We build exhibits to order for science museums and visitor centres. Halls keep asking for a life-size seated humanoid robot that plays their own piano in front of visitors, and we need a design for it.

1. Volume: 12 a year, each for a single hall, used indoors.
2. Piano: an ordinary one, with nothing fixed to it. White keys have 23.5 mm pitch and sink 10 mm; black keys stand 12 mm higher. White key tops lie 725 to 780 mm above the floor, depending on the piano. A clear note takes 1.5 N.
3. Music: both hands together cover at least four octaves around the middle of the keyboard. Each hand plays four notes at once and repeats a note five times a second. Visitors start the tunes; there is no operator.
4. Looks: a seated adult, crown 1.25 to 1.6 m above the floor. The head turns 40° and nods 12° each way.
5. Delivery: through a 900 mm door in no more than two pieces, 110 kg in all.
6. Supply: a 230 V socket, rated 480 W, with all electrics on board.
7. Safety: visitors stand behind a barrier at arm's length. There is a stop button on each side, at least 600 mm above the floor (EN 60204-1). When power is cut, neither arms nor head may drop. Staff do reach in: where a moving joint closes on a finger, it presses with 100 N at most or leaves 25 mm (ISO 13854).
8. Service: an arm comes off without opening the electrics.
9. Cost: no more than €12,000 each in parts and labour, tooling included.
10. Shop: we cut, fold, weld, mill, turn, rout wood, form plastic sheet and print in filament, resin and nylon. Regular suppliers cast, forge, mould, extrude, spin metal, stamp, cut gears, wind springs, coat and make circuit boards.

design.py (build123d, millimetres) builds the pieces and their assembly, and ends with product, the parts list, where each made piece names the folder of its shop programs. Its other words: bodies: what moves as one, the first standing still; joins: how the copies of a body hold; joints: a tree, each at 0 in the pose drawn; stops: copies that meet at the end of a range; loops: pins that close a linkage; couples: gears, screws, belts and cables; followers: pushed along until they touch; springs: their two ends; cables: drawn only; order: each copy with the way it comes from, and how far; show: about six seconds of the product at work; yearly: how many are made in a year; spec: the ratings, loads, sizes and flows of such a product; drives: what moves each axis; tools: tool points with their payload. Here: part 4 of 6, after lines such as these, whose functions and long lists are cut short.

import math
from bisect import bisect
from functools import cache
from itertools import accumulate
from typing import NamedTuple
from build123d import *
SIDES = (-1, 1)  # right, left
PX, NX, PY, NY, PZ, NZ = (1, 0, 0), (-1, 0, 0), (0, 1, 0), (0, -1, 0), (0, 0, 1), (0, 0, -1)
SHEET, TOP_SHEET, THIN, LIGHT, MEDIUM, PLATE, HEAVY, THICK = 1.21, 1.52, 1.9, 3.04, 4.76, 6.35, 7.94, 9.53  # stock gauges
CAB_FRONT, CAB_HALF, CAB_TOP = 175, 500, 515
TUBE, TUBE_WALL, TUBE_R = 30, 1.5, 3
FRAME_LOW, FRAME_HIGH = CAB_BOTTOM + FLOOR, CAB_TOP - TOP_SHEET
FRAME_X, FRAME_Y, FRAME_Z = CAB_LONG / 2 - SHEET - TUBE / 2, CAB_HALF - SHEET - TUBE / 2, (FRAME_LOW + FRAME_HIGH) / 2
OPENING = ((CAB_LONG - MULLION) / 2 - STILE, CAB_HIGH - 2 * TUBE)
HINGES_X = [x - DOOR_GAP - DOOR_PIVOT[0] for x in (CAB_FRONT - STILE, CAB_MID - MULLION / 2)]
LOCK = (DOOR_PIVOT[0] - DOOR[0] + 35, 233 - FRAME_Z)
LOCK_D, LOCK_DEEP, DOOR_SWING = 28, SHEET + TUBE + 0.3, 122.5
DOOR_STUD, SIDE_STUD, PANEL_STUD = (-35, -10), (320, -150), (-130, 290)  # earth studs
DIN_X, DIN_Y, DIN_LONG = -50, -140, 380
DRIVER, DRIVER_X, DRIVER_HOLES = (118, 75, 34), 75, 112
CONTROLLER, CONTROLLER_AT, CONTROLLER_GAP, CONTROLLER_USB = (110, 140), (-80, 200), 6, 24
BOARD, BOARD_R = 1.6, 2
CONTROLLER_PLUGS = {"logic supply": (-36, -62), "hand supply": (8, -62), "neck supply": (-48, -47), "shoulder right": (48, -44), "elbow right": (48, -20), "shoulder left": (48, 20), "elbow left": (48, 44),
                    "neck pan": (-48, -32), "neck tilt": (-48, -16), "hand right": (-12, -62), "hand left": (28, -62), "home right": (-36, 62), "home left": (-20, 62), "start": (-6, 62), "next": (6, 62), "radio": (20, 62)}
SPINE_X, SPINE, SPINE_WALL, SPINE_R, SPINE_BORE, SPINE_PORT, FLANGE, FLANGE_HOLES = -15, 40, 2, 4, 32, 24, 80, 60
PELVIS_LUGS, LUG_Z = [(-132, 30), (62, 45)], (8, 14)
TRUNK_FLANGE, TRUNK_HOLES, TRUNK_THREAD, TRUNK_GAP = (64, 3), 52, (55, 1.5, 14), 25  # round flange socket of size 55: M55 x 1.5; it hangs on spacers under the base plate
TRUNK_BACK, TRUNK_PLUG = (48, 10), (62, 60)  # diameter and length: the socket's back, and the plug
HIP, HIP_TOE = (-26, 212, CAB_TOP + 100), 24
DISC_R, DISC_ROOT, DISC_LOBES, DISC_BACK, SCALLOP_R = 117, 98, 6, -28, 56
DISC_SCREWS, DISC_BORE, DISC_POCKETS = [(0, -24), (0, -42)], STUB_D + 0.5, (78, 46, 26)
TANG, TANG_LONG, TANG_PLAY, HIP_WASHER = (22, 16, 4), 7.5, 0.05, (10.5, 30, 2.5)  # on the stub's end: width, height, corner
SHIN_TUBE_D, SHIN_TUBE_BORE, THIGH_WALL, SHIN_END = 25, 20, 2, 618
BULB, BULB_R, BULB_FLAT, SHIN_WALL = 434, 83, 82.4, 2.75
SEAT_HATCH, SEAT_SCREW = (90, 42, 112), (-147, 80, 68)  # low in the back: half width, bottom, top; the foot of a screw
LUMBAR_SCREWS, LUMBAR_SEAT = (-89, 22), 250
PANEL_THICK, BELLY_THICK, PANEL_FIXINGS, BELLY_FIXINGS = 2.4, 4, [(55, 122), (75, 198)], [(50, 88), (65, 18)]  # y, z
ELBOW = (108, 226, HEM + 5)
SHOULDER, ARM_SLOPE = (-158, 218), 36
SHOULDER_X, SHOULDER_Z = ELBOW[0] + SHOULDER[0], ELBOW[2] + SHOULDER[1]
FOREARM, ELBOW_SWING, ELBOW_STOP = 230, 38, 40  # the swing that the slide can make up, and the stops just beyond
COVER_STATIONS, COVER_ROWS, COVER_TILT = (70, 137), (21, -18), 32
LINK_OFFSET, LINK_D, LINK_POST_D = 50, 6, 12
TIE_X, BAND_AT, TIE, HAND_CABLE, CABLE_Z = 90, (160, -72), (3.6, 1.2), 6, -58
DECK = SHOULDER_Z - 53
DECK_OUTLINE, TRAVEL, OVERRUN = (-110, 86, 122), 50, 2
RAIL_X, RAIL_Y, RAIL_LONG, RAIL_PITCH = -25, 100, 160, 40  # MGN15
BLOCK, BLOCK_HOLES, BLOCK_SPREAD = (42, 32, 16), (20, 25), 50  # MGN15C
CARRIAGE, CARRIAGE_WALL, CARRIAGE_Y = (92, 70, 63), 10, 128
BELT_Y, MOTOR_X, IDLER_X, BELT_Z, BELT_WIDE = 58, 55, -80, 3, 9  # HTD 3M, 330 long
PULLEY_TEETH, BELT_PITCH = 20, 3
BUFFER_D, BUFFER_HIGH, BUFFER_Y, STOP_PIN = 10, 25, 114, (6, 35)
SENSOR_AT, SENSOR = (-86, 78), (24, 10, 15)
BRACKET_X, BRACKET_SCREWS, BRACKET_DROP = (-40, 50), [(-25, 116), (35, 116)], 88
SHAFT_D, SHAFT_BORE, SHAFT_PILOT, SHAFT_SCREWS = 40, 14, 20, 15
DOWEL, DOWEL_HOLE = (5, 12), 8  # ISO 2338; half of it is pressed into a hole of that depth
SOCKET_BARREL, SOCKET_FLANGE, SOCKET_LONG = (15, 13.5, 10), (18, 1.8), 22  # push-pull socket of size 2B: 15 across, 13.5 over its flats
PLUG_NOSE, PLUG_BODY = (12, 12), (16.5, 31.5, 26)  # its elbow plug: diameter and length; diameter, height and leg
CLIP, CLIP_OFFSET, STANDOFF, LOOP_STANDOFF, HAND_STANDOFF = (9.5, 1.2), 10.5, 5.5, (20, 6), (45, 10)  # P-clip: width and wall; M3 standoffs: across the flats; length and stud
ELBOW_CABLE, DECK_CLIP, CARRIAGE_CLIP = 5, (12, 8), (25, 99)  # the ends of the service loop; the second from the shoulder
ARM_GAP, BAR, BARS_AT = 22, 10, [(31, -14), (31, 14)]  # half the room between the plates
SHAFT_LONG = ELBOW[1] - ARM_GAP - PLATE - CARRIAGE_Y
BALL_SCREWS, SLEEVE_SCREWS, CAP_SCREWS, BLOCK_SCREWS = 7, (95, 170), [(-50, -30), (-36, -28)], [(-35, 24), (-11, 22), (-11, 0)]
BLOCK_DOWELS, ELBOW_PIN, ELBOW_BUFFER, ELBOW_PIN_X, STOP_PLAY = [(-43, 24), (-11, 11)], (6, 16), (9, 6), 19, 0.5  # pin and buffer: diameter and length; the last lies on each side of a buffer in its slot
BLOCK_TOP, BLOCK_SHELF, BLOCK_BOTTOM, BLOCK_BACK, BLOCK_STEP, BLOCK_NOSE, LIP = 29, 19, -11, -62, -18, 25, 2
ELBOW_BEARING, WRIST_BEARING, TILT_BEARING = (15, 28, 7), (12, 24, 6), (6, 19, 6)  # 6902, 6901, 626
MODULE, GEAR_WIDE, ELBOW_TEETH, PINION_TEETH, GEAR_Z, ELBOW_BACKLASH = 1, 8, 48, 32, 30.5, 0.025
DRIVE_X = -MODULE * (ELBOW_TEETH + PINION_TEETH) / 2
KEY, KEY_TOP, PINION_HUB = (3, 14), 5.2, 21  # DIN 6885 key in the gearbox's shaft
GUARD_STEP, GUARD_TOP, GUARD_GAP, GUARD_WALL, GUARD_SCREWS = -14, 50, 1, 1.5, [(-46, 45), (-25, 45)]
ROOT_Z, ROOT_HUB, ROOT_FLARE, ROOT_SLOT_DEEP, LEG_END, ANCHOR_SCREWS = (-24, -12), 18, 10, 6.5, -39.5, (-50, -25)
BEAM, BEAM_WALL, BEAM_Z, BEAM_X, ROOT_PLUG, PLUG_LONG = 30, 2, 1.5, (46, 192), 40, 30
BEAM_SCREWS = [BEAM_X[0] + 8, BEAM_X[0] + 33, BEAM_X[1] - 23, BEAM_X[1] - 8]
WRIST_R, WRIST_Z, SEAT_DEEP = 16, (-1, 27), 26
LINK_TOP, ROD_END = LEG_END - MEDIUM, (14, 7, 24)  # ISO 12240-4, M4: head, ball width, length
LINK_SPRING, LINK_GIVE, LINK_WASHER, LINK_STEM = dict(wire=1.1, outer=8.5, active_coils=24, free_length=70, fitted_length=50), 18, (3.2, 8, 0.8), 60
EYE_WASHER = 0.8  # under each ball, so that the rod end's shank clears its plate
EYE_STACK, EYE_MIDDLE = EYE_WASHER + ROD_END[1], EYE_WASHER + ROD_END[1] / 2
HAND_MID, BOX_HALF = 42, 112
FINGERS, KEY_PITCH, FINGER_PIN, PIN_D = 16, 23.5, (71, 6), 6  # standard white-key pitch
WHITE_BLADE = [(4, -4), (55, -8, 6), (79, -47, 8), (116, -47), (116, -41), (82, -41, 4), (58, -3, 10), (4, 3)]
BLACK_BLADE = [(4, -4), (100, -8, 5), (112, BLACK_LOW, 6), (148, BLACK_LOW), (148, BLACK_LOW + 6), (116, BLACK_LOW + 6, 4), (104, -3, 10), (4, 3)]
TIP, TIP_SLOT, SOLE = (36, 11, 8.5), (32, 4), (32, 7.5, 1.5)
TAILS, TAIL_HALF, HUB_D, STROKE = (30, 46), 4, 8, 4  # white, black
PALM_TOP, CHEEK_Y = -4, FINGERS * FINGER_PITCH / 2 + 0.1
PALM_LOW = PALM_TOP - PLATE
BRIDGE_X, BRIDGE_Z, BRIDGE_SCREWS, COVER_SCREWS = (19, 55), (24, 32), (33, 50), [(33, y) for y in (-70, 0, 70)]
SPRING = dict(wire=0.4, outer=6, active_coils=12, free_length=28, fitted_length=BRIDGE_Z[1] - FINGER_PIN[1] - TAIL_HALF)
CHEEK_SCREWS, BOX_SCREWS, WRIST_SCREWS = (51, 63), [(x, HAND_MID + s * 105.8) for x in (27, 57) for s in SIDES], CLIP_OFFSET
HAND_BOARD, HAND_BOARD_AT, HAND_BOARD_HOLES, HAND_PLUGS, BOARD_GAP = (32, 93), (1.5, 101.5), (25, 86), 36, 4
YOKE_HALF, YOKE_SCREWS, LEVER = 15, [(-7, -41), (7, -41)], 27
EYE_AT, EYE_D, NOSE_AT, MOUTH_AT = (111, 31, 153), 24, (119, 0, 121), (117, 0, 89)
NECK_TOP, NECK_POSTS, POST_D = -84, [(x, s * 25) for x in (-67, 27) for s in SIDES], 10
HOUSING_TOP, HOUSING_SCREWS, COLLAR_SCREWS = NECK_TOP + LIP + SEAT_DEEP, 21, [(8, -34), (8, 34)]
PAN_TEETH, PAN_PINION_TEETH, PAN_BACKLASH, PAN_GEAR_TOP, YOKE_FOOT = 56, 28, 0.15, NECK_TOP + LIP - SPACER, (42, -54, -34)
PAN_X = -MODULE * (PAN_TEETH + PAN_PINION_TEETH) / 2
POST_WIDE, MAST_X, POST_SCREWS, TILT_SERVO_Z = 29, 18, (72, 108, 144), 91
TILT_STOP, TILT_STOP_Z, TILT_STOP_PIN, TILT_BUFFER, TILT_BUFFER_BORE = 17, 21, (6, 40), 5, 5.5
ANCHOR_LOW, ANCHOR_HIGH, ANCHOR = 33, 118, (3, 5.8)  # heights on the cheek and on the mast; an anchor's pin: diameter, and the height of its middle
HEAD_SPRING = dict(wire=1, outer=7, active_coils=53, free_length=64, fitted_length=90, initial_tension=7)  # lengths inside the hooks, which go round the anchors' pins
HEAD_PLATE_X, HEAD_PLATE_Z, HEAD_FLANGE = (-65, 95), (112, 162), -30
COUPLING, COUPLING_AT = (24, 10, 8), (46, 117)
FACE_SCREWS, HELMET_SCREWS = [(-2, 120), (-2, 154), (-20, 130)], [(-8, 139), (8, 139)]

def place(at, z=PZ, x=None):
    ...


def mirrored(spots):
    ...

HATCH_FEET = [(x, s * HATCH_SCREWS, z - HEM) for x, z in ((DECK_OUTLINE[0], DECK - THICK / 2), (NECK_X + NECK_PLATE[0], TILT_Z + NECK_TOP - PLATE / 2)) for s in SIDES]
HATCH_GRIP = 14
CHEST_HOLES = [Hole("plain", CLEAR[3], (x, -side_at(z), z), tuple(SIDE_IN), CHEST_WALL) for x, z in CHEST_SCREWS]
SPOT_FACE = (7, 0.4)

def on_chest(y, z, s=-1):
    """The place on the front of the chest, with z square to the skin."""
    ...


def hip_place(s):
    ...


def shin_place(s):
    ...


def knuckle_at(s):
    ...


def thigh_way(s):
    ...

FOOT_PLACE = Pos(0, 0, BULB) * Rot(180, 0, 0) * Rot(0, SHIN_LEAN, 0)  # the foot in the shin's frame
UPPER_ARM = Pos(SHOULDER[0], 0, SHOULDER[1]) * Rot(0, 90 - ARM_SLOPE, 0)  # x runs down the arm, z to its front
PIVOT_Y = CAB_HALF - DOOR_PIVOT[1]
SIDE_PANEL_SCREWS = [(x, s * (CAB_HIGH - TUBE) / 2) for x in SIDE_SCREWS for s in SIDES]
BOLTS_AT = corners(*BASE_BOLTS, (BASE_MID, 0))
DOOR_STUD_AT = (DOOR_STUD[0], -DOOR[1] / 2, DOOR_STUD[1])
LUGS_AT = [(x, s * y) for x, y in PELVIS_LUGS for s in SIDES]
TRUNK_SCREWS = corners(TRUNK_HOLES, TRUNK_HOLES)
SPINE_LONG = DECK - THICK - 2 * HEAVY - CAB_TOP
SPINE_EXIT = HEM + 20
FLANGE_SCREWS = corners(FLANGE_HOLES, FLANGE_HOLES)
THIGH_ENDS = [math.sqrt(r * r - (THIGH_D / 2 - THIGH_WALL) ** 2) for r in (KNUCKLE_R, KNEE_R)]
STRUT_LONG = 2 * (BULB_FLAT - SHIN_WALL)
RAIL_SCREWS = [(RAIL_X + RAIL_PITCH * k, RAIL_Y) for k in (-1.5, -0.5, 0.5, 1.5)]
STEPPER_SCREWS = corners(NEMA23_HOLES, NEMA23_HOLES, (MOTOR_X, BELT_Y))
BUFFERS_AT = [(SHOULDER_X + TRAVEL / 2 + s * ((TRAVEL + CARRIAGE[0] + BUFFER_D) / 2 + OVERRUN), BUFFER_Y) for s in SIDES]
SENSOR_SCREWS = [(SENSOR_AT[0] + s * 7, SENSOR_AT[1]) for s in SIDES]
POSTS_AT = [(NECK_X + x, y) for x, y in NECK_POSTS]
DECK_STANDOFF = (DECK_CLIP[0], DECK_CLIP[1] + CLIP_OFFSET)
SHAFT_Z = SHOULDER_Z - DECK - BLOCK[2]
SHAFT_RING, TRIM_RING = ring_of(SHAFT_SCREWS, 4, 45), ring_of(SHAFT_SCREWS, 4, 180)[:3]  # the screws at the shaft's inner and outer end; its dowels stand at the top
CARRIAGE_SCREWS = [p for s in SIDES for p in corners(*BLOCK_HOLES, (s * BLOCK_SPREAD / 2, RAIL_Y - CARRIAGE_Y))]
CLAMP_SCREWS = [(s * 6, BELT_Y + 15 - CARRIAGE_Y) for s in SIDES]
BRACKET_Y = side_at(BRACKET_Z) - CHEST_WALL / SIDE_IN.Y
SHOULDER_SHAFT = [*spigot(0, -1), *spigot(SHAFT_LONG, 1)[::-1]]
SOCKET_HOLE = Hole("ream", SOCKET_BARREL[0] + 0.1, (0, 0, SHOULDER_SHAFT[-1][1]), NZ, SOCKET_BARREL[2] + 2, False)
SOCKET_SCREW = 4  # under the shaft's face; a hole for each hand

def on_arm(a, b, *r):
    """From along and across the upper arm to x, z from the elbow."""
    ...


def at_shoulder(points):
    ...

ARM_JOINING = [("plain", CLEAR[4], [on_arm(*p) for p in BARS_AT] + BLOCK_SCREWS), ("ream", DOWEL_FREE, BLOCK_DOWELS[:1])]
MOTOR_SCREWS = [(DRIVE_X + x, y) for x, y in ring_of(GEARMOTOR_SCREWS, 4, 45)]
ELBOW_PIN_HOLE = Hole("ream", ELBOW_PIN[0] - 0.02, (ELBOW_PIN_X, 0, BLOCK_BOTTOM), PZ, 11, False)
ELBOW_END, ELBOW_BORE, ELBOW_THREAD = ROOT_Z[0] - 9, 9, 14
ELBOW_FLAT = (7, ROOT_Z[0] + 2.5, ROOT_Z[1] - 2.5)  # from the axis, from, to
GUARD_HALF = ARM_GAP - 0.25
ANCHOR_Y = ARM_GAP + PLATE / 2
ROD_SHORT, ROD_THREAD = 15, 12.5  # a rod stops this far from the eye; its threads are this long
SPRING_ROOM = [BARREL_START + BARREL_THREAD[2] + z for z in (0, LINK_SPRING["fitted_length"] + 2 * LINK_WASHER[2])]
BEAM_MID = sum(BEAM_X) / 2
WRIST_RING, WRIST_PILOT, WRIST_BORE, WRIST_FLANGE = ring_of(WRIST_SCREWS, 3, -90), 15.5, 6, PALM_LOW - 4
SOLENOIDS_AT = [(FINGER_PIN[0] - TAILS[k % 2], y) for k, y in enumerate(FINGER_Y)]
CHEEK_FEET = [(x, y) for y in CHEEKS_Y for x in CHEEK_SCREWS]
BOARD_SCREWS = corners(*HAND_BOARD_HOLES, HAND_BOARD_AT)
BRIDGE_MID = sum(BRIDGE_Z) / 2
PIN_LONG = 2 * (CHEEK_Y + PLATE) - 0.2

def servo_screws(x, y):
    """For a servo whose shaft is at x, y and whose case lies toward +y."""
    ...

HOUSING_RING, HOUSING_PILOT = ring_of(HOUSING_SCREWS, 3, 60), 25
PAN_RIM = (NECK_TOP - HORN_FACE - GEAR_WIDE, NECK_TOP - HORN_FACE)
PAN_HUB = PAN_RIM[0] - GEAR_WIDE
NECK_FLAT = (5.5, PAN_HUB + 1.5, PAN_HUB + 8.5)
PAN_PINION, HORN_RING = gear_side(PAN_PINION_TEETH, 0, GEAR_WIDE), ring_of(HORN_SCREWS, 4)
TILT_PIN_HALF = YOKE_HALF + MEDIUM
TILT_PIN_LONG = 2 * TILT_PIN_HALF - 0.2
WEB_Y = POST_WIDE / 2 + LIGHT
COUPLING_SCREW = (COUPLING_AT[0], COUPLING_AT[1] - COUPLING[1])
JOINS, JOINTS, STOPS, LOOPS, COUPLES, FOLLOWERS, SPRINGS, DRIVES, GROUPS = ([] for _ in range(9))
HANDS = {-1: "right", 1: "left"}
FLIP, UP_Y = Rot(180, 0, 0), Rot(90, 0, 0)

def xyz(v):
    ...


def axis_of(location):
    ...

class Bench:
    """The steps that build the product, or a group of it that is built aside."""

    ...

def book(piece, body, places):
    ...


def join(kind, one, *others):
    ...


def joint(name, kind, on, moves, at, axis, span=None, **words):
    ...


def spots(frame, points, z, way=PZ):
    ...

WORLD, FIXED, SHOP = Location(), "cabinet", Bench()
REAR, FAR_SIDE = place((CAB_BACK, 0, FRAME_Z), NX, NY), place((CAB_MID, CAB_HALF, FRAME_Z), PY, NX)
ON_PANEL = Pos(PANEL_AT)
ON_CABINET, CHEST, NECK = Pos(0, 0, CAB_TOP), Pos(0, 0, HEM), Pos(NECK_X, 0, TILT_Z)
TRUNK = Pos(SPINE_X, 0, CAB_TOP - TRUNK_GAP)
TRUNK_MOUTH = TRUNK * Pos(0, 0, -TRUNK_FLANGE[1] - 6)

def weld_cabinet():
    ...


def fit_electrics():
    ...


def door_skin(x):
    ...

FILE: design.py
def hang_door(name, x):
    door, lock, bench = f"{name} door", f"{name} lock", Bench(f"{name} door")
    skin = door_skin(x)
    at, leaf = skin * Pos(*LOCK, 0), bench.one("Door", door, skin)
    bench.earth_stud(leaf, door, skin * place(DOOR_STUD_AT, PY), SHEET)
    case, barrel = bench.unit(("Lock case", door, at), ("Lock barrel", lock, at))
    bench.put("Lock nut", door, spots(at, [(0, 0)], -SHEET, NZ))
    SHOP.one("Door spacer", FIXED, Pos(x, -PIVOT_Y, FRAME_LOW + TUBE))
    SHOP.take(bench, NY)
    SHOP.one("Lock cam", lock, at * Pos(0, 0, -LOCK_DEEP - LIGHT / 2), [(0, 60, 0), (60, 0, 0), (0, 1000, 0)])
    SHOP.put("Washer M4", lock, spots(at, [(0, 0)], -LOCK_DEEP - LIGHT, NZ), travel=20)
    SHOP.screws("Button", 4, 8, lock, spots(at, [(0, 0)], -LOCK_DEEP - LIGHT - 0.8, NZ))
    SHOP.put("Door pivot", FIXED, [place((x, -PIVOT_Y, FRAME_Z + s * (OPENING[1] / 2 - 4.5)), (0, 0, -s)) for s in SIDES], travel=16)
    joint(lock, "hinge", door, lock, at, NY, [0, 90], holds_by=[case, barrel])
    joint(door, "hinge", FIXED, door, (x, -PIVOT_Y, FRAME_Z), PZ, [0, DOOR_SWING], after={lock: 90}, holds_by="hand")


def close_cabinet():
    bench = Bench("side panel")
    bench.earth_stud(bench.one("Side panel", FIXED, FAR_SIDE * Pos(0, 0, -SHEET / 2)), FIXED, FAR_SIDE * place((*SIDE_STUD, 0), NZ), SHEET)
    SHOP.take(bench, PY)
    SHOP.screws("Button", 3, 10, FIXED, spots(FAR_SIDE, SIDE_PANEL_SCREWS, 0))


def raise_spine():
    frame = Bench("spine")
    base = frame.one("Base plate", FIXED, ON_CABINET * Pos(0, 0, HEAVY / 2))
    tube = frame.one("Spine", FIXED, ON_CABINET * Pos(SPINE_X, 0, HEAVY + SPINE_LONG / 2))
    join("weld", tube, base, frame.one("Spine flange", FIXED, Pos(SPINE_X, 0, DECK - THICK - HEAVY / 2)))
    join("weld", base, *frame.put("Hip bracket", FIXED, [hip_place(s) * Pos(0, 0, DISC_BACK - HEAVY / 2) for s in SIDES], PZ))
    join("press", base, frame.one("Spine bush", FIXED, place((SPINE_X, 0, CAB_TOP), NZ)))
    join("press", tube, *frame.put("Port bush", FIXED, [place((SPINE_X, s * SPINE / 2, SPINE_EXIT), (0, s, 0)) for s in SIDES]))
    frame.put("Trunk spacer", FIXED, spots(TRUNK, TRUNK_SCREWS, 0), NZ)
    frame.one("Trunk socket", FIXED, TRUNK, NZ)
    frame.screws("Cap", 4, 35, FIXED, spots(TRUNK, TRUNK_SCREWS, -TRUNK_FLANGE[1], NZ))
    SHOP.take(frame, PZ, 80)
    SHOP.put("Bolt sleeve", FIXED, spots(WORLD, BOLTS_AT, FRAME_HIGH - TUBE_WALL, NZ), travel=50)
    SHOP.put("Washer M10", FIXED, spots(WORLD, BOLTS_AT, FRAME_HIGH - TUBE, NZ), travel=30)
    SHOP.screws("Cap", 10, 45, FIXED, spots(WORLD, BOLTS_AT, FRAME_HIGH - TUBE - 2, NZ))
    SHOP.one("Trunk plug", FIXED, TRUNK_MOUTH, NZ, 30)


def fit_leg(s):
    leg, hip, knee, way = Bench(f"{HANDS[s]} leg"), hip_place(s), shin_place(s), thigh_way(s)
    to_hip, shin_down = Plane(knee).to_local_coords(knuckle_at(s)), axis_of(knee)
    stub = leg.one("Hip stub", FIXED, hip)
    thigh = leg.one("Thigh", FIXED, place(knuckle_at(s) + way * THIGH_ENDS[0], way, way.cross(way.cross(Vector(PZ)))))
    ball = leg.one("Knee ball", FIXED, knee * FLIP, way)
    tube = leg.one("Shin tube", FIXED, knee)
    join("weld", thigh, stub, ball)
    join("weld", tube, ball, leg.one("Shin plug", FIXED, knee * Pos(0, 0, SHIN_END - 4 - HEAVY / 2)))
    cup = leg.one("Knee cup", FIXED, knee * Rot(0, 0, math.degrees(math.atan2(-to_hip.Y, -to_hip.X))), travel=690)
    ring = leg.one("Shin ring", FIXED, knee, travel=480)
    join("glue", ring, cup)
    strut = leg.one("Shin strut", FIXED, knee * place((0, -STRUT_LONG / 2, BULB), PY), travel=120)
    join("glue", tube, ring, strut)
    shells = [leg.one("Shin shell", FIXED, half, Plane(half).y_dir, 100) for half in (knee, knee * Rot(0, 0, 180))]
    join("glue", ring, *shells)
    join("glue", strut, *shells)
    join("glue", *shells)
    shoe = Bench(f"{HANDS[s]} foot")
    join("glue", shoe.one("Toe", FIXED, knee * FOOT_PLACE), shoe.one("Heel", FIXED, knee * FOOT_PLACE, -Plane(knee * FOOT_PLACE).x_dir))
    leg.take(shoe, shin_down, 200)
    leg.one("Wide washer M6", FIXED, knee * Pos(0, 0, SHIN_END + 10))
    leg.screws("Cap", 6, 25, FIXED, [knee * Pos(0, 0, SHIN_END + 11.6)])
    dome = leg.one("Hip dome", FIXED, hip, -axis_of(hip), 120)
    join("glue", dome, leg.one("Hip disc", FIXED, hip, -axis_of(hip), 80))
    SHOP.take(leg, [axis_of(hip) * (TANG_LONG + 2), (0, 0, 300)])
    SHOP.put("Wide washer M10", FIXED, spots(hip, [(0, 0)], DISC_BACK - HEAVY, NZ), travel=20)
    SHOP.screws("Cap", 10, 25, FIXED, spots(hip, [(0, 0)], DISC_BACK - HEAVY - HIP_WASHER[2], NZ))
    SHOP.screws("Tapping", 2.9, 19, FIXED, spots(hip, DISC_SCREWS, DISC_BACK - HEAVY, NZ))


def dress_hips():
    """All bonding is done on the bench. Pelvis and waist go on as one, before the shoulder plate, and stay on for service:
    the legs' screws are reached through the seat hatch, the base bolts and the trunk's plug from inside the cabinet."""
    hips, sleeve, shares = Bench("pelvis"), Bench("waist"), []
    for s in SIDES:
        half = Bench(f"{HANDS[s]} pelvis")
        top, back, front = (half.one(f"Pelvis {part} {HANDS[s]}", FIXED, ON_CABINET, NZ, 20) for part in ("top", "back", "front"))
        join("glue", top, back, front)
        join("glue", half.one(f"Hip arch {HANDS[s]}", FIXED, ON_CABINET * Rot(0, 0, -s * HIP_TOE), axis_of(hip_place(s)), 100), back, front, top)
        hips.take(half, (0, s, 0), 100)
        shares.append((back, front, top))
    for pair in zip(*shares):
        join("glue", *pair)
    halves = [sleeve.one(f"Waist {HANDS[s]}", FIXED, ON_CABINET, (0, s, 0)) for s in SIDES]
    join("glue", *halves)
    for half, (_, front, _) in zip(halves, shares):
        join("glue", half, front)
    hips.take(sleeve, PZ, 200)
    SHOP.take(hips, PZ, 480)
    SHOP.screws("Cap", 4, 12, FIXED, spots(ON_CABINET, LUGS_AT, LUG_Z[1]))
    SHOP.one("Seat hatch", FIXED, ON_CABINET, NX)
    SHOP.screws("Tapping", 2.9, 13, FIXED, [ON_CABINET * place((SEAT_SCREW[0] - 5, s * SEAT_SCREW[1], SEAT_SCREW[2]), NX) for s in SIDES], 30)
    SHOP.one("Lumbar plate", FIXED, ON_CABINET, (-0.6, 0, 0.8))
    SHOP.screws("Tapping", 2.9, 19, FIXED, spots(ON_CABINET, mirrored([LUMBAR_SCREWS]), LUMBAR_SEAT), 50)


def socket_place(s):
    """At the mouth of the shoulder shaft, with z outboard and x down the arm."""
    return place((SHOULDER_X, s * (CARRIAGE_Y + SOCKET_HOLE.at[2]), SHOULDER_Z), (0, s, 0), Plane(UPPER_ARM).x_dir)


def loop_clips(s):
    """The feet of the standoffs at the two ends of a service loop, each with y toward the cables."""
    return (Pos(DECK_STANDOFF[0], s * DECK_STANDOFF[1], DECK) * Rot(0, 0, 90 + 90 * s),
            Pos(SHOULDER_X + CARRIAGE_CLIP[0], s * (CARRIAGE_CLIP[1] - CLIP_OFFSET), DECK + BLOCK[2] + CARRIAGE_WALL) * Rot(0, 0, 90 - 90 * s))


def fit_slide(deck, plate, s):
    side, top, turn = HANDS[s], Pos(0, 0, DECK), Rot(0, 0, 90 - 90 * s)
    arm, wheel, idler, beside = f"{side} upper arm", f"{side} pulley", f"{side} idler", lambda points: [(x, s * y) for x, y in points]
    motor_at, idler_at, carriage_at = top * Pos(MOTOR_X, s * BELT_Y, 0), top * Pos(IDLER_X, s * BELT_Y, 0), Pos(SHOULDER_X, s * CARRIAGE_Y, DECK + BLOCK[2]) * turn
    drive = Bench(f"{side} stepper")
    motor, shaft = drive.unit(("Stepper", FIXED, motor_at * Pos(0, 0, -THICK)), ("Stepper shaft", wheel, motor_at * Pos(0, 0, -THICK)))
    pulley = drive.one("Pulley", wheel, motor_at)
    drive.screws("Set", 4, 5, wheel, [motor_at * place((8.5, 0, -2.5), PX)])
    deck.take(drive, NZ)
    deck.screws("Cap", 4, 12, FIXED, spots(top, beside(STEPPER_SCREWS), -THICK - 5, NZ))
    _, roller = deck.unit(("Idler axle", FIXED, idler_at), ("Idler", idler, idler_at))
    deck.put("Heavy washer M5", FIXED, spots(idler_at, [(0, 0)], -THICK, NZ))
    deck.screws("Cap", 5, 20, FIXED, spots(idler_at, [(0, 0)], -THICK - 2, NZ))
    belt = book("Belt", FIXED, [top * Pos((MOTOR_X + IDLER_X) / 2, s * BELT_Y, BELT_Z)])[0]
    deck.steps.append({"put": [belt], "in_place": "wound"})  # it is endless, and is laid over the flanges with the idler slack
    deck.one("Home sensor", FIXED, top * Pos(SENSOR_AT[0], s * SENSOR_AT[1], 0))
    deck.screws("Cap", 3, 12, FIXED, spots(top, beside(SENSOR_SCREWS), 6))
    deck.one("Rail", FIXED, top * Pos(RAIL_X, s * RAIL_Y, 0))
    deck.screws("Cap", 3, 12, FIXED, spots(top, beside(RAIL_SCREWS), 5.5))
    deck.put("Rail block", arm, [top * Pos(SHOULDER_X + e * BLOCK_SPREAD / 2, s * RAIL_Y, 0) for e in SIDES], NX, 120)
    pins = deck.put("Stop pin", FIXED, spots(top, beside(BUFFERS_AT), BUFFER_HIGH + 0.5 - STOP_PIN[1]))
    buffers = deck.put("Buffer", FIXED, spots(top, beside(BUFFERS_AT), 0))
    for pin, buffer in zip(pins, buffers):
        join("press", pin, plate, buffer)
    slider = Bench(f"{side} carriage")
    carriage = slider.one("Carriage", arm, carriage_at)
    clamp = slider.one("Belt clamp", arm, carriage_at, NZ)
    slider.screws("Tapping", 2.9, 19, arm, spots(carriage_at, CLAMP_SCREWS, CARRIAGE_WALL))
    deck.take(slider, PZ)
    deck.put("Washer M3", arm, spots(carriage_at, CARRIAGE_SCREWS, CARRIAGE_WALL))
    deck.screws("Cap", 3, 14, arm, spots(carriage_at, CARRIAGE_SCREWS, CARRIAGE_WALL + 0.5))
    shaft_at = carriage_at * place((0, 0, SHAFT_Z), PY, PX)
    stub = Bench(f"{side} shoulder shaft")
    hollow = stub.one("Shoulder shaft", arm, shaft_at)
    stub.dowels(hollow, arm, [shaft_at * place((0, -SHAFT_SCREWS, z), way) for z, way in ((0, NZ), (SHAFT_LONG, PZ))])
    join("press", hollow, stub.one("Cable bush", arm, shaft_at * place((0, 0, SHOULDER_SHAFT[0][1]), NZ), travel=15))
    stub.one("Arm socket", arm, socket_place(s), travel=30)
    stub.screws("Set", 4, 12, arm, [socket_place(s) * place((0, -s * (SOCKET_BARREL[1] / 2 + 12), SHAFT_LONG - SOCKET_SCREW - SOCKET_HOLE.at[2]), (0, -s, 0))])
    deck.take(stub, (0, s, 0))
    deck.screws("Cap", 5, 20, arm, spots(shaft_at, SHAFT_RING, -CARRIAGE_WALL, NZ))
    for body, at in zip((FIXED, arm), loop_clips(s)):
        deck.clip("Loop", body, at, LOOP_STANDOFF)
    deck.one(f"Shell bracket {side}", FIXED, top * Pos(0, s * BRACKET_Y, -THICK) * Rot(0, 0, 90 + 90 * s), NZ)
    deck.screws("Cap", 4, 10, FIXED, spots(top, beside(BRACKET_SCREWS), -THICK - LIGHT, NZ))
    joint(f"{side} shoulder", "slide", FIXED, arm, (SHOULDER_X, s * RAIL_Y, DECK + 7), PX, [-OVERRUN, TRAVEL + OVERRUN])
    joint(wheel, "hinge", FIXED, wheel, motor_at, PZ)
    joint(idler, "hinge", FIXED, idler, idler_at, PZ)
    STOPS.extend({"joint": f"{side} shoulder", "at": at, "between": [carriage, b]} for at, b in zip((-OVERRUN, TRAVEL + OVERRUN), buffers))
    COUPLES.append({"follows": wheel, "drive": f"{side} shoulder", "ratio": round(-s * 360 / (PULLEY_TEETH * BELT_PITCH), 4), "between": [pulley, clamp], "belt": belt})
    COUPLES.append({"follows": idler, "drive": wheel, "between": [roller, pulley], "belt": belt})
    # 1 N m on a pitch radius of 9.55 would give 105 N. For a trapped finger's sake the driver is set to half the motor's current: 53 N standing and about 42 N at 200 rpm.
    DRIVES.append({"joint": f"{side} shoulder", "by": [motor, shaft], "rated": 42, "peak": 53, "speed": 200})


def fit_shoulders():
    deck = Bench("shoulder plate")
    plate = deck.one("Shoulder plate", FIXED, Pos(0, 0, DECK - THICK / 2))
    join("press", plate, deck.one("Spine bush", FIXED, Pos(SPINE_X, 0, DECK)))
    deck.put("Neck post", FIXED, spots(WORLD, POSTS_AT, DECK))
    deck.screws("Cap", 4, 16, FIXED, spots(WORLD, POSTS_AT, DECK - THICK, NZ))
    for s in SIDES:
        fit_slide(deck, plate, s)
    SHOP.take(deck, PZ, 120)
    SHOP.screws("Cap", 6, 16, FIXED, spots(Pos(SPINE_X, 0, DECK), FLANGE_SCREWS, 0))


def bearing_pair(bench, number, size, housing, shaft, frame, bottom, top, spacers):
    """Two bearings in one bore, with a spacer between the inner and between the outer rings. Their shaft is k5, and is drawn at its nominal size"""
    inner = [bench.bearing(number, housing, shaft, frame * Pos(0, 0, bottom), top - bottom + 5)]
    for piece, body in zip(spacers, (shaft, housing[0])):
        bench.one(piece, body, frame * Pos(0, 0, bottom + size[2]))
    return [*inner, bench.bearing(number, housing, shaft, frame * Pos(0, 0, top - size[2]))]


def plain_rod(bench, body, at):
    bench.one("Tilt link", body, at)


def sprung_rod(bench, body, at):
    """The stem is screwed in until no end play is left. The cartridge gives only when the hand is trapped, and is taken as one body"""
    (start, end), thick, back = SPRING_ROOM, LINK_WASHER[2], -axis_of(at)
    bench.one("Parallel link", body, at)
    bench.one("Link washer", body, at * Pos(0, 0, end - thick), back, 15)
    spring = bench.one("Link spring", body, at * Pos(0, 0, start + thick), back)
    bench.one("Link washer", body, at * Pos(0, 0, start), back, 15)
    bench.screws("Cap", 3, LINK_STEM, body, [at * place((0, 0, start), NZ)])
    bench.one("Link barrel", body, at, travel=170)
    bench.one("Link plug", body, at, back, 15)
    SPRINGS.append({"copy": spring, "from": [body, xyz(at * Pos(0, 0, start + thick))], "to": [body, xyz(at * Pos(0, 0, end - thick))]})


def link_rod(name, fit_rod, frame, span, bodies):
    """A rod with a locked rod end at each end: frame is the first eye, with x along the rod; bodies carry the two balls."""
    bench = Bench(name)
    fit_rod(bench, name, frame * place((ROD_SHORT, 0, 0), PX))
    for eye, body in zip((frame, frame * Pos(span, 0, 0) * Rot(0, 0, 180)), bodies):
        bench.one("Thin nut M4", name, eye * place((ROD_END[2], 0, 0), PX), -Plane(eye).x_dir, 20)
        bench.unit(("Rod end", name, eye), ("Rod end ball", body, eye), -Plane(eye).x_dir, 20)
    joint(name, "hinge", bodies[0], name, frame, axis_of(frame))  # both ends are ball joints that move in one plane
    LOOPS.append({"between": [name, bodies[1]], "at": xyz(frame * Pos(span, 0, 0)), "axis": xyz(axis_of(frame))})
    return bench


def pin_eye(bench, body, seat, length, way=NX):
    """Screws a rod end's ball to its seat, whose z points to the ball."""
    bench.one("Washer M4", body, seat, way, 15)
    bench.screws("Cap", 4, length, body, [seat * Pos(0, 0, EYE_STACK)])


def fit_neck():
    bench, pinion_at = Bench("neck"), NECK * Pos(PAN_X, 0, PAN_RIM[0]) * Rot(0, 0, 180 / PAN_PINION_TEETH)
    bench.one("Neck plate", FIXED, NECK * Pos(0, 0, NECK_TOP - PLATE / 2))
    housing = bench.one("Neck housing", FIXED, NECK)
    bench.screws("Cap", 4, 10, FIXED, spots(NECK, HOUSING_RING, NECK_TOP + 5))
    rings = bearing_pair(bench, 6901, WRIST_BEARING, (FIXED, housing), "neck", NECK, NECK_TOP + LIP, HOUSING_TOP, ("Inner spacer", "Outer spacer"))
    servo_at = NECK * Pos(PAN_X, 0, NECK_TOP) * Rot(0, 180, 0)
    servo, spline = bench.unit(("Pan servo", FIXED, servo_at), ("Pan servo shaft", "pan pinion", servo_at * Rot(0, 0, -180 / PAN_PINION_TEETH)), PZ)
    bench.screws("Cap", 3, 8, FIXED, spots(NECK, servo_screws(PAN_X, 0), NECK_TOP + 2.5))
    pinion = bench.one("Pan pinion", "pan pinion", pinion_at, NZ)
    bench.screws("Cap", 3, 12, "pan pinion", spots(pinion_at, HORN_RING, 0, NZ))
    join("press", bench.one("Neck shaft", "neck", NECK, travel=80), *rings)
    bench.one("Inner spacer", "neck", NECK * Pos(0, 0, PAN_GEAR_TOP), NZ)
    gear = bench.one("Pan gear", "neck", NECK, NZ)
    bench.one("Thin nut M12x1", "neck", NECK * place((0, 0, PAN_HUB), NZ))
    bench.screws("Set", 4, 5, "neck", [NECK * place((NECK_FLAT[0] + 5, 0, PAN_HUB + 4), PX)])
    SHOP.take(bench, PZ)
    SHOP.screws("Cap", 4, 12, FIXED, spots(NECK, NECK_POSTS, NECK_TOP))
    SHOP.one("Collar", FIXED, NECK)
    SHOP.screws("Cap", 3, 12, FIXED, spots(NECK, COLLAR_SCREWS, NECK_TOP + 6))
    joint("neck pan", "hinge", FIXED, "neck", NECK, PZ, [-45, 45])
    joint("pan pinion", "hinge", FIXED, "pan pinion", pinion_at, PZ)
    COUPLES.append({"follows": "pan pinion", "drive": "neck pan", "ratio": -PAN_TEETH / PAN_PINION_TEETH, "between": [pinion, gear]})
    DRIVES.append({"joint": "neck pan", "by": [servo, spline], "rated": 2.4, "peak": 7, "speed": 60})


def close_chest():
    shells = []
    for s in SIDES:
        shells.append(SHOP.one(f"Chest shell {HANDS[s]}", FIXED, CHEST, (0, s, 0), 220))
        SHOP.screws("Button", 3, 6, FIXED, [CHEST * place((h.at[0], -s * h.at[1], h.at[2]), (0, s * h.way[1], -h.way[2])) for h in CHEST_HOLES])
    for piece, thickness, fixings, length in (("Chest panel", PANEL_THICK, PANEL_FIXINGS, 10), ("Belly plate", BELLY_THICK, BELLY_FIXINGS, 12)):
        seats = [CHEST * on_chest(*p, s) for s in SIDES for p in fixings]
        SHOP.rivet_nuts([shell for shell in shells for _ in fixings], seats)
        SHOP.one(piece, FIXED, CHEST, PX)
        SHOP.screws("Button", 3, length, FIXED, [at * Pos(0, 0, thickness - SPOT_FACE[1]) for at in seats])
    SHOP.one("Back hatch", FIXED, CHEST, NX, 90)
    SHOP.screws("Cap", 3, 20, FIXED, [CHEST * place((x - HATCH_GRIP, y, z), NX) for x, y, z in HATCH_FEET], 70)


def fit_head():
    bench, web = Bench("head frame"), NECK * place((0, WEB_Y, 0), NY, PX)
    post = bench.one("Head post", "head", NECK)
    bench.bearing(626, ("head", post), "neck", NECK * place((0, TILT_BEARING[2] - POST_WIDE / 2, 0), NY))
    bench.one("Tilt spacer", "neck", NECK * place((0, TILT_BEARING[2] - POST_WIDE / 2, 0), PY))
    bench.bearing(626, ("head", post), "neck", NECK * place((0, POST_WIDE / 2 - TILT_BEARING[2], 0), PY))
    pin = bench.one("Tilt stop pin", "head", NECK * place((0, -TILT_STOP_PIN[1] / 2, TILT_STOP_Z), PY))
    buffers = bench.put("Tilt buffer", "head", [NECK * place((0, s * POST_WIDE / 2, TILT_STOP_Z), (0, s, 0)) for s in SIDES], travel=15)
    join("press", pin, post, *buffers)
    bench.one("Head plate", "head", web, PY)
    bench.screws("Button", 4, 10, "head", spots(web, [(MAST_X, z) for z in POST_SCREWS], 0, NZ))
    servo_at = web * Pos(0, TILT_SERVO_Z, LIGHT + 2.5)
    servo, horn = bench.unit(("Tilt servo", "head", servo_at), ("Tilt servo horn", "tilt horn", servo_at * Rot(0, 0, 180)))
    bench.screws("Cap", 3, 8, "head", spots(servo_at, servo_screws(0, 0), 0))
    bench.one("Head coupling", "head", web * Pos(*COUPLING_AT, 0) * FLIP)
    bench.screws("Cap", 3, 8, "head", spots(web, [COUPLING_SCREW], -3, NZ))
    # Shims and cheeks are threaded on the pin, which lines the cheeks up; the yoke is then lowered onto the neck shaft's ledges.
    bench.one("Tilt pin", "neck", NECK * place((0, -TILT_PIN_LONG / 2, 0), PY))
    for s in SIDES:
        out = (0, s, 0)
        bench.one("Tilt shim", "neck", NECK * place((0, s * POST_WIDE / 2, 0), out), travel=15)
        cheek = bench.one("Yoke cheek", "neck", NECK * Pos(0, s * (YOKE_HALF + MEDIUM / 2), 0) * UP_Y, out, 15)
        STOPS.append({"joint": "neck tilt", "at": s * TILT_STOP, "between": [buffers[s > 0], cheek]})
        bench.one("Washer M4", "neck", NECK * place((0, s * TILT_PIN_HALF, 0), out))
        bench.screws("Button", 4, 8, "neck", [NECK * place((0, s * (TILT_PIN_HALF + 0.8), 0), out)])
    SHOP.take(bench, PZ)
    SHOP.screws("Button", 4, 10, "neck", [NECK * place((x, s * TILT_PIN_HALF, z), (0, s, 0)) for s in SIDES for x, z in YOKE_SCREWS])
    joint("neck tilt", "hinge", "neck", "head", NECK, PY, [-TILT_STOP, TILT_STOP])
    anchors = {"neck": NECK * place((0, -TILT_PIN_HALF, ANCHOR_LOW), NY), "head": NECK * place((MAST_X, -POST_WIDE / 2, ANCHOR_HIGH), NY)}
    for body, at in anchors.items():
        SHOP.one("Spring anchor", body, at, travel=10)
    low, high = ((at * Pos(0, 0, ANCHOR[1])).position for at in anchors.values())
    ends = [(low + high) / 2 + (high - low).normalized() * e * HEAD_SPRING["fitted_length"] / 2 for e in SIDES]
    SPRINGS.append({"copy": SHOP.one("Head spring", "head", place(ends[0], high - low), NX), "from": ["neck", xyz(ends[0])], "to": ["head", xyz(ends[1])]})
    joint("tilt horn", "hinge", "head", "tilt horn", servo_at, PY)
    SHOP.take(link_rod("tilt link", plain_rod, NECK * place((-LEVER, EYE_MIDDLE - YOKE_HALF, 0), PY, PZ), TILT_SERVO_Z, ("neck", "tilt horn")), NX)
    pin_eye(SHOP, "neck", NECK * place((-LEVER, -YOKE_HALF, 0), PY), 12)
    pin_eye(SHOP, "tilt horn", NECK * place((-LEVER, EYE_STACK + EYE_WASHER - YOKE_HALF, TILT_SERVO_Z), NY), 12)
    DRIVES.append({"joint": "neck tilt", "by": [servo, horn], "rated": 1.3, "peak": 3.9, "speed": 60})
    face = SHOP.one("Face shell", "head", NECK, PX, 200)
    SHOP.screws("Tapping", 2.9, 9.5, "head", [NECK * place((HEAD_PLATE_X[1] - LIGHT, y, z), NX) for y, z in FACE_SCREWS])
    join("glue", face, *SHOP.put("Eye", "head", [NECK * place((EYE_AT[0], s * EYE_AT[1], EYE_AT[2]), PX, PZ) for s in SIDES]))
    bench = Bench("helmet")
    back, front, nape = (bench.one(f"Helmet {part}", "head", NECK, way) for part, way in (("back", PZ), ("front", PX), ("nape", NZ)))
    join("glue", front, nape)
    join("glue", back, nape, front)
    for s in SIDES:
        join("glue", bench.one(f"Ear {HANDS[s]}", "head", NECK, (0, s, 0)), nape, front)
    SHOP.take(bench, (-0.5, 0, 0.866), 250)
    SHOP.screws("Cap", 3, 20, "head", [NECK * place((HEAD_PLATE_X[0] - 16, y, z), NX) for y, z in HELMET_SCREWS])


def arm_place(s):
    return Pos(ELBOW[0], s * ELBOW[1], ELBOW[2])


def hand_place(s):
    return arm_place(s) * Pos(FOREARM, 0, 0)


def build_hand(s):
    side, frame = HANDS[s], hand_place(s)
    hand, own = f"{side} hand", lambda points: [(x, -s * y) for x, y in points]
    bench, middle = Bench(hand), frame * Pos(0, -s * HAND_MID, 0)
    plate = bench.one("Hand plate", hand, frame * Pos(0, 0, PALM_TOP - PLATE / 2) * Rot(90 + 90 * s, 0, 0))
    shaft = bench.one("Wrist shaft", hand, frame * Rot(0, 0, 90 + 90 * s), NZ)
    bench.screws("Cap", 3, 10, hand, spots(frame, own(WRIST_RING[1:]), WRIST_FLANGE, NZ))
    # The third screw of the flange is a standoff, whose clip grips the hand's cable on the wrist's axis: neither the swing nor a tug reaches the plug.
    bench.clip("Hand", hand, frame * place((*own(WRIST_RING)[0], WRIST_FLANGE), NZ, (s, 0, 0)), HAND_STANDOFF)
    bench.put("Link post", hand, spots(frame, own([(0, -LINK_OFFSET)]), LINK_TOP), NZ)
    bench.screws("Cap", 4, 12, hand, spots(frame, own([(0, -LINK_OFFSET)]), PALM_TOP))
    # Each solenoid is pushed up through a plain hole, leads to the rear, and stands still while its nut is done up from above.
    coils = spots(frame, own(SOLENOIDS_AT), PALM_LOW)
    units = [bench.unit(("Solenoid", hand, coil), ("Plunger", f"{side} key {k + 1}", coil), NZ, 20) for k, coil in enumerate(coils)]
    bench.put("Solenoid nut", hand, [coil * Pos(0, 0, PLATE) for coil in coils], travel=15)
    join("glue", plate, bench.one("Felt strip", hand, middle * Pos(0, 0, (PALM_TOP + FINGER_PIN[1] - TAIL_HALF) / 2)))

    # The fingers are threaded on their pin, which stands in one cheek; the second cheek and the bridge close the bank.
    bank, pin_at, digits = Bench(f"{side} fingers"), middle * place((FINGER_PIN[0], 0, FINGER_PIN[1]), PY), {}

    def fit_cheek(e):
        bank.one("Hand cheek", hand, middle * Pos(0, e * (CHEEK_Y + PLATE / 2), 0) * UP_Y, (0, e, 0), 20)
        bank.one("Washer M4", hand, pin_at * place((0, 0, e * (CHEEK_Y + PLATE)), (0, 0, e)))
        bank.screws("Cap", 4, 8, hand, [pin_at * place((0, 0, e * (CHEEK_Y + PLATE + 0.8)), (0, 0, e))])
    bank.one("Finger pin", hand, pin_at * Pos(0, 0, -PIN_LONG / 2))
    fit_cheek(1)
    for k, (_, y) in list(enumerate(own(SOLENOIDS_AT)))[::s]:
        lever, blade, pivot = f"{side} finger {k + 1}", (WHITE_BLADE, BLACK_BLADE)[k % 2], frame * Pos(FINGER_PIN[0], y, FINGER_PIN[1])
        part, end = Bench(lever), pivot * Pos(blade[3][0], 0, blade[3][1])
        digits[k] = part.one(("White key finger", "Black key finger")[k % 2], lever, pivot * UP_Y)
        join("press", digits[k], part.one("Finger hub", lever, pivot * UP_Y, PY, 15))
        join("glue", part.one("Finger tip", lever, end, NZ, 10), digits[k],
             part.one("Finger sole", lever, end * Pos(TIP[0] / 2 - TIP_SLOT[0], 0, TIP_SLOT[1] - TIP[2] - SOLE[2] / 2), NZ, 10))
        bank.take(part, NY, PIN_LONG)
    fit_cheek(-1)
    bank.one("Spring bridge", hand, middle * Pos(0, 0, BRIDGE_MID) * Rot(90 + 90 * s, 0, 0) * Pos(0, 0, -BRIDGE_MID), PZ)
    bank.screws("Button", 3, 12, hand, [middle * place((x, e * (CHEEK_Y + PLATE), BRIDGE_MID), (0, e, 0)) for e in SIDES for x in BRIDGE_SCREWS])
    bench.take(bank, PZ)
    bench.screws("Cap", 3, 12, hand, spots(frame, own(CHEEK_FEET), PALM_LOW, NZ))
    for k, (x, y) in enumerate(own(SOLENOIDS_AT)):
        lever, key = f"{side} finger {k + 1}", f"{side} key {k + 1}"
        pivot, seat = (frame * Pos(u, y, z) for u, z in (FINGER_PIN, (x, FINGER_PIN[1] + TAIL_HALF)))
        case, plunger = units[k]
        joint(key, "slide", hand, key, coils[k], PZ, [0, STROKE])
        joint(lever, "hinge", hand, lever, pivot, PY, [0, round(math.degrees(math.asin(STROKE / TAILS[k % 2])) + 0.3, 1)])
        STOPS.extend({"joint": key, "at": at, "between": [plunger, case]} for at in (0, STROKE))
        FOLLOWERS.append({"joint": lever, "between": [digits[k], plunger], "toward": -1})
        SPRINGS.append({"copy": bench.one("Finger spring", lever, seat, travel=30), "from": [lever, xyz(seat)], "to": [hand, xyz(seat * Pos(0, 0, SPRING["fitted_length"]))]})
        # The solenoid gives 4 N at full gap on its steady 7 W; struck at 29 W, 10 N rising to 20 N closed. Less the spring (0.7 to 1.2 N) and the felt's drag,
        # a white key gets 2.1 N at the top and 3.7 N at the bottom of its 10 mm, a black one 2.7 N at the top; the tips can drop 15 and 13 mm.
        DRIVES.append({"joint": key, "by": [case, plunger], "rated": 4, "peak": 20, "speed": 130})
    bench.one("Spring cover", hand, middle * Pos(0, 0, BRIDGE_Z[1] + THIN / 2))
    bench.screws("Button", 3, 10, hand, spots(middle, COVER_SCREWS, BRIDGE_Z[1] + THIN))
    bench.put("Board spacer M2.5", hand, spots(frame, own(BOARD_SCREWS), PALM_TOP))
    bench.one("Hand board", hand, frame * Pos(*own([HAND_BOARD_AT])[0], PALM_TOP + BOARD_GAP + BOARD) * FLIP, PZ)
    bench.screws("Cap", 2.5, 10, hand, spots(frame, own(BOARD_SCREWS), PALM_TOP + BOARD_GAP + BOARD))
    return bench, shaft

def fit_arm(s):
    side, frame, wrist = HANDS[s], arm_place(s), hand_place(s)
    arm, fore, hand, rotor = (f"{side} {link}" for link in ("upper arm", "forearm", "hand", "elbow pinion"))
    inboard, outboard, outside, upper = (0, -s, 0), (0, s, 0), ARM_GAP + PLATE, frame * UPPER_ARM
    palm, pivot = build_hand(s)

    beam = Bench(fore)
    tube = beam.one("Forearm beam", fore, frame * place((BEAM_MID, 0, BEAM_Z), PX, PZ))
    root = beam.one("Forearm root", fore, frame, NX)
    housing = beam.one("Wrist block", fore, wrist, PX)
    beam.screws("Button", 4, 10, fore, spots(frame, [(x, 0) for x in BEAM_SCREWS], BEAM_Z + BEAM / 2))
    join("press", pivot, *bearing_pair(beam, 6901, WRIST_BEARING, (fore, housing), hand, wrist, WRIST_Z[0] + LIP, WRIST_Z[1], ("Inner spacer", "Outer spacer")))
    beam.take(palm, NZ)
    beam.one("Wrist shim", hand, wrist * Pos(0, 0, WRIST_Z[1]))
    beam.one("Thin nut M12x1", hand, wrist * Pos(0, 0, WRIST_Z[1] + 1))
    beam.one(f"Hand box {side}", hand, wrist, [(-5, 0, 0), (0, 0, 70)])
    beam.screws("Tapping", 2.9, 13, hand, spots(wrist, [(x, -s * y) for x, y in BOX_SCREWS], PALM_LOW, NZ))

    bench, motor_at = Bench(f"{side} arm"), frame * Pos(DRIVE_X, 0, BLOCK_SHELF)
    housing, phase = bench.one("Elbow block", arm, frame), Rot(0, 0, 180 + 180 / PINION_TEETH)
    bench.dowels(housing, arm, [frame * place((x, e * ARM_GAP, z), (0, e, 0)) for e in SIDES for x, z in BLOCK_DOWELS])
    stop_at = frame * place(ELBOW_PIN_HOLE.at, NZ)
    pin = bench.one("Elbow stop pin", arm, stop_at * Pos(0, 0, ELBOW_BUFFER[1] + 0.5 - ELBOW_PIN[1]), travel=20)
    buffer = bench.one("Elbow buffer", arm, stop_at, travel=20)
    join("press", pin, housing, buffer)
    rings = bearing_pair(bench, 6902, ELBOW_BEARING, (arm, housing), fore, frame, BLOCK_BOTTOM + LIP, BLOCK_TOP, ("Elbow inner spacer", "Elbow outer spacer"))
    motor, shaft = bench.unit(("Elbow motor", arm, motor_at), ("Elbow motor shaft", rotor, motor_at * phase), NZ)
    bench.screws("Cap", 4, 12, arm, spots(frame, MOTOR_SCREWS, BLOCK_TOP - 4.5))
    gear = bench.one("Elbow shaft", fore, frame * Rot(0, 0, -90), travel=80)
    join("press", gear, *rings)
    pinion_at = frame * Pos(DRIVE_X, 0, GEAR_Z) * phase
    pinion = bench.one("Elbow pinion", rotor, pinion_at)
    bench.screws("Set", 4, 5, rotor, [pinion_at * place((KEY_TOP + 5, 0, GEAR_WIDE + 4), PX)])
    bench.one("Root spacer", fore, frame * Pos(0, 0, ROOT_Z[1]), NZ)
    bench.take(beam, NZ)
    bench.one("Thin nut M14x1", fore, frame * place((0, 0, ROOT_Z[0]), NZ))
    bench.screws("Set", 4, 10, fore, [frame * place((0, -ELBOW_FLAT[0] - 10, sum(ROOT_Z) / 2), NY)])
    join("press", gear, *bench.put("Elbow bush", fore, [frame * place((0, 0, z), way) for z, way in ((ELBOW_END, NZ), (GEAR_Z + GEAR_WIDE, PZ))], travel=15))
    (tie,), band = book("Cable tie", fore, [frame * Pos(TIE_X, 0, 0)]), book("Cable band", fore, [frame * place((BAND_AT[0] - TIE[0] / 2, 0, BAND_AT[1]), PX)])
    bench.steps.append({"put": [tie, *band], "in_place": "tied"})
    join("tie", tie, tube)
    for half, way in (("outer", outboard), ("inner", inboard)):
        join("clamp", tube, bench.one(f"Forearm {half} {side}", fore, frame * Rot(0, 0, way[1] * COVER_TILT), way))
    bench.screws("Tapping", 2.9, 25, fore, [frame * place((x, -s * 17, z), inboard) for x in COVER_STATIONS for z in COVER_ROWS])
    bench.one("Inner arm plate", arm, frame * Pos(0, -s * ANCHOR_Y, 0) * UP_Y, inboard)
    bench.one("Gear guard", arm, frame * Pos(0, -s * (ARM_GAP - GUARD_HALF), 0), PZ, 30)
    bench.screws("Tapping", 2.9, 13, arm, [frame * place((x, -s * outside, z), inboard) for x, z in GUARD_SCREWS])
    bench.put("Arm bar", arm, [upper * place((a, -ARM_GAP, b), PY, PZ) for a, b in BARS_AT], outboard)
    bench.one("Outer arm plate", arm, frame * Pos(0, s * ANCHOR_Y, 0) * UP_Y, outboard)
    bench.screws("Button", 4, 12, arm, [frame * place((x, e * outside, z), (0, e, 0)) for e in SIDES for x, z in ARM_JOINING[0][2]])
    bench.one("Link anchor", arm, frame * Pos(0, 0, LEG_END - MEDIUM / 2) * Rot(90 + 90 * s, 0, 0), NZ)
    bench.screws("Cap", 3, 10, arm, spots(frame, [(x, s * ANCHOR_Y) for x in ANCHOR_SCREWS], LINK_TOP, NZ))
    # With both elbows turned inward the hands would meet. The controller reads both absolute encoders over RS-485 before it enables the drivers
    # and all through a tune, keeps five white keys between the hands, and halts on a driver's alarm. The hands reach 414 each way: five octaves.
    joint(f"{side} elbow", "hinge", arm, fore, frame, PZ, [-ELBOW_STOP, ELBOW_STOP])
    STOPS.extend({"joint": f"{side} elbow", "at": e * ELBOW_STOP, "between": [root, buffer]} for e in SIDES)
    joint(f"{side} wrist", "hinge", fore, hand, wrist, PZ)
    joint(rotor, "hinge", arm, rotor, motor_at, PZ)
    bench.take(link_rod(f"{side} link", sprung_rod, frame * Pos(0, s * LINK_OFFSET, LINK_TOP - EYE_MIDDLE), FOREARM, (arm, hand)), NZ)
    for body, origin, length in ((arm, frame, 12), (hand, wrist, 16)):
        pin_eye(bench, body, origin * place((0, s * LINK_OFFSET, LINK_TOP), NZ), length, outboard)
    bench.one(f"Elbow cap {side}", arm, frame, NX)
    bench.one(f"Upper arm cover {side}", arm, upper, -Plane(upper).x_dir, 300)
    bench.screws("Cap", 3, 12, arm, [frame * place((x, -s * (outside + 6), z), inboard) for x, z in CAP_SCREWS + [on_arm(a, 0) for a in SLEEVE_SCREWS]])
    COUPLES.append({"follows": rotor, "drive": f"{side} elbow", "ratio": -ELBOW_TEETH / PINION_TEETH, "between": [pinion, gear]})
    # 0.19 N m through 50:1 and 1.5:1 would give 10 N m at 70% efficiency; the driver holds it to 2 N m, so that a finger 25 from the axis gets 80 N.
    DRIVES.append({"joint": f"{side} elbow", "by": [motor, shaft], "rated": 2, "peak": 2, "speed": 120})

    SHOP.take(bench, outboard, 200)
    seats = [frame * place((x, -s * ARM_GAP, z), outboard) for x, z in at_shoulder(TRIM_RING)]
    SHOP.put("Washer M5", arm, seats, travel=10)
    SHOP.screws("Cap", 5, 16, arm, [at * Pos(0, 0, 1) for at in seats])
    SHOP.screws("Set", 3, 10, arm, [frame * place((SHOULDER[0] + e * (DOWEL[0] / 2 + 10), -s * ANCHOR_Y, SHOULDER[1] + SHAFT_SCREWS), (e, 0, 0)) for e in SIDES])
    way_in = [Vector(outboard) * (PLUG_NOSE[1] + 1.5), (0, 0, 80)]
    join("snap", SHOP.one("Arm plug", arm, socket_place(s) * Pos(0, 0, SOCKET_FLANGE[1]), way_in), f"Arm socket-{(s + 3) // 2}")
    for half, (a, b), e in zip(("back", "front"), BARS_AT, SIDES):
        SHOP.one(f"Ball {half} {side}", arm, upper, axis_of(upper) * e, 80)
        SHOP.screws("Cap", 3, 20, arm, [upper * place((a, k * BALL_SCREWS, b + e * (BAR / 2 + 12)), (0, 0, e)) for k in SIDES])


weld_cabinet()
fit_electrics()
raise_spine()
for name, x in zip(("front", "rear"), HINGES_X):
    hang_door(name, x)
close_cabinet()
for s in SIDES:
    fit_leg(s)
dress_hips()
fit_shoulders()
fit_neck()
close_chest()
fit_head()
for s in SIDES:
    fit_arm(s)


# ---------------------------------------------------------------- cables but for those under the forearms

CABLES = []


def laid(d, *path):
    """Through corners that are rounded to 3.5 d. A body's name stands before the corners that it carries."""
    marks, on = [], FIXED
    for item in path:
        if isinstance(item, str):
            on = item
        else:
            marks.append((on, Vector(xyz(item))))
    ways = [(b[1] - a[1]).normalized() for a, b in zip(marks, marks[1:])]
    through = [(*marks[0], ways[0])]
    for (on, corner), before, after in zip(marks[1:], ways, ways[1:]):
        reach = 3.5 * d * math.tan(math.radians(before.get_angle(after)) / 2)
        through += [(on, corner - before * reach, before), (on, corner + after * reach, after)] if reach > 0.1 else [(on, corner, after)]
    through.append((*marks[-1], ways[-1]))
    return [[on, xyz(p), xyz(way)] for on, p, way in through]


def cable(d, colour, *path):
    CABLES.append({"d": d, "finish": f"{colour} rubber", "through": laid(d, *path)})


def terminal(size, end, along=0):
    y, _, deep, high = size
    return (ON_PANEL * Pos(DIN_X + end * (deep / 2 - 7), y + along, high - 14)).position


def driver_terminal(y, along):
    return (ON_PANEL * Pos(DRIVER_X + along, y + DRIVER[1] / 2 - 6, DRIVER[2] - 14)).position


def plug(name):
    return (ON_PANEL * Pos(*CONTROLLER_AT, CONTROLLER_GAP + BOARD) * Pos(*CONTROLLER_PLUGS[name], 0)).position


def rise(point, level):
    return point, Vector(point.X, point.Y, level)


def jumper(d, colour, a, b, level):
    cable(d, colour, *rise(a, level), *rise(b, level)[::-1])


def from_rear(spot, deep, level):
    start = (REAR * Pos(*spot, -deep)).position
    return start, start + Vector(45, 0, 0), Vector(start.X + 45, start.Y, level)


def up_spine(d, colour, start, level, dx, dy, *onward):
    """From its terminal in the cabinet to the trunk's plug; and from the socket up its lane in the spine."""
    cable(d, colour, *rise(start, level), (SPINE_X + dx, dy, level), TRUNK_MOUTH * Pos(dx, dy, -TRUNK_PLUG[1]))
    cable(d, colour, TRUNK * Pos(dx, dy, TRUNK_BACK[1]), *onward)
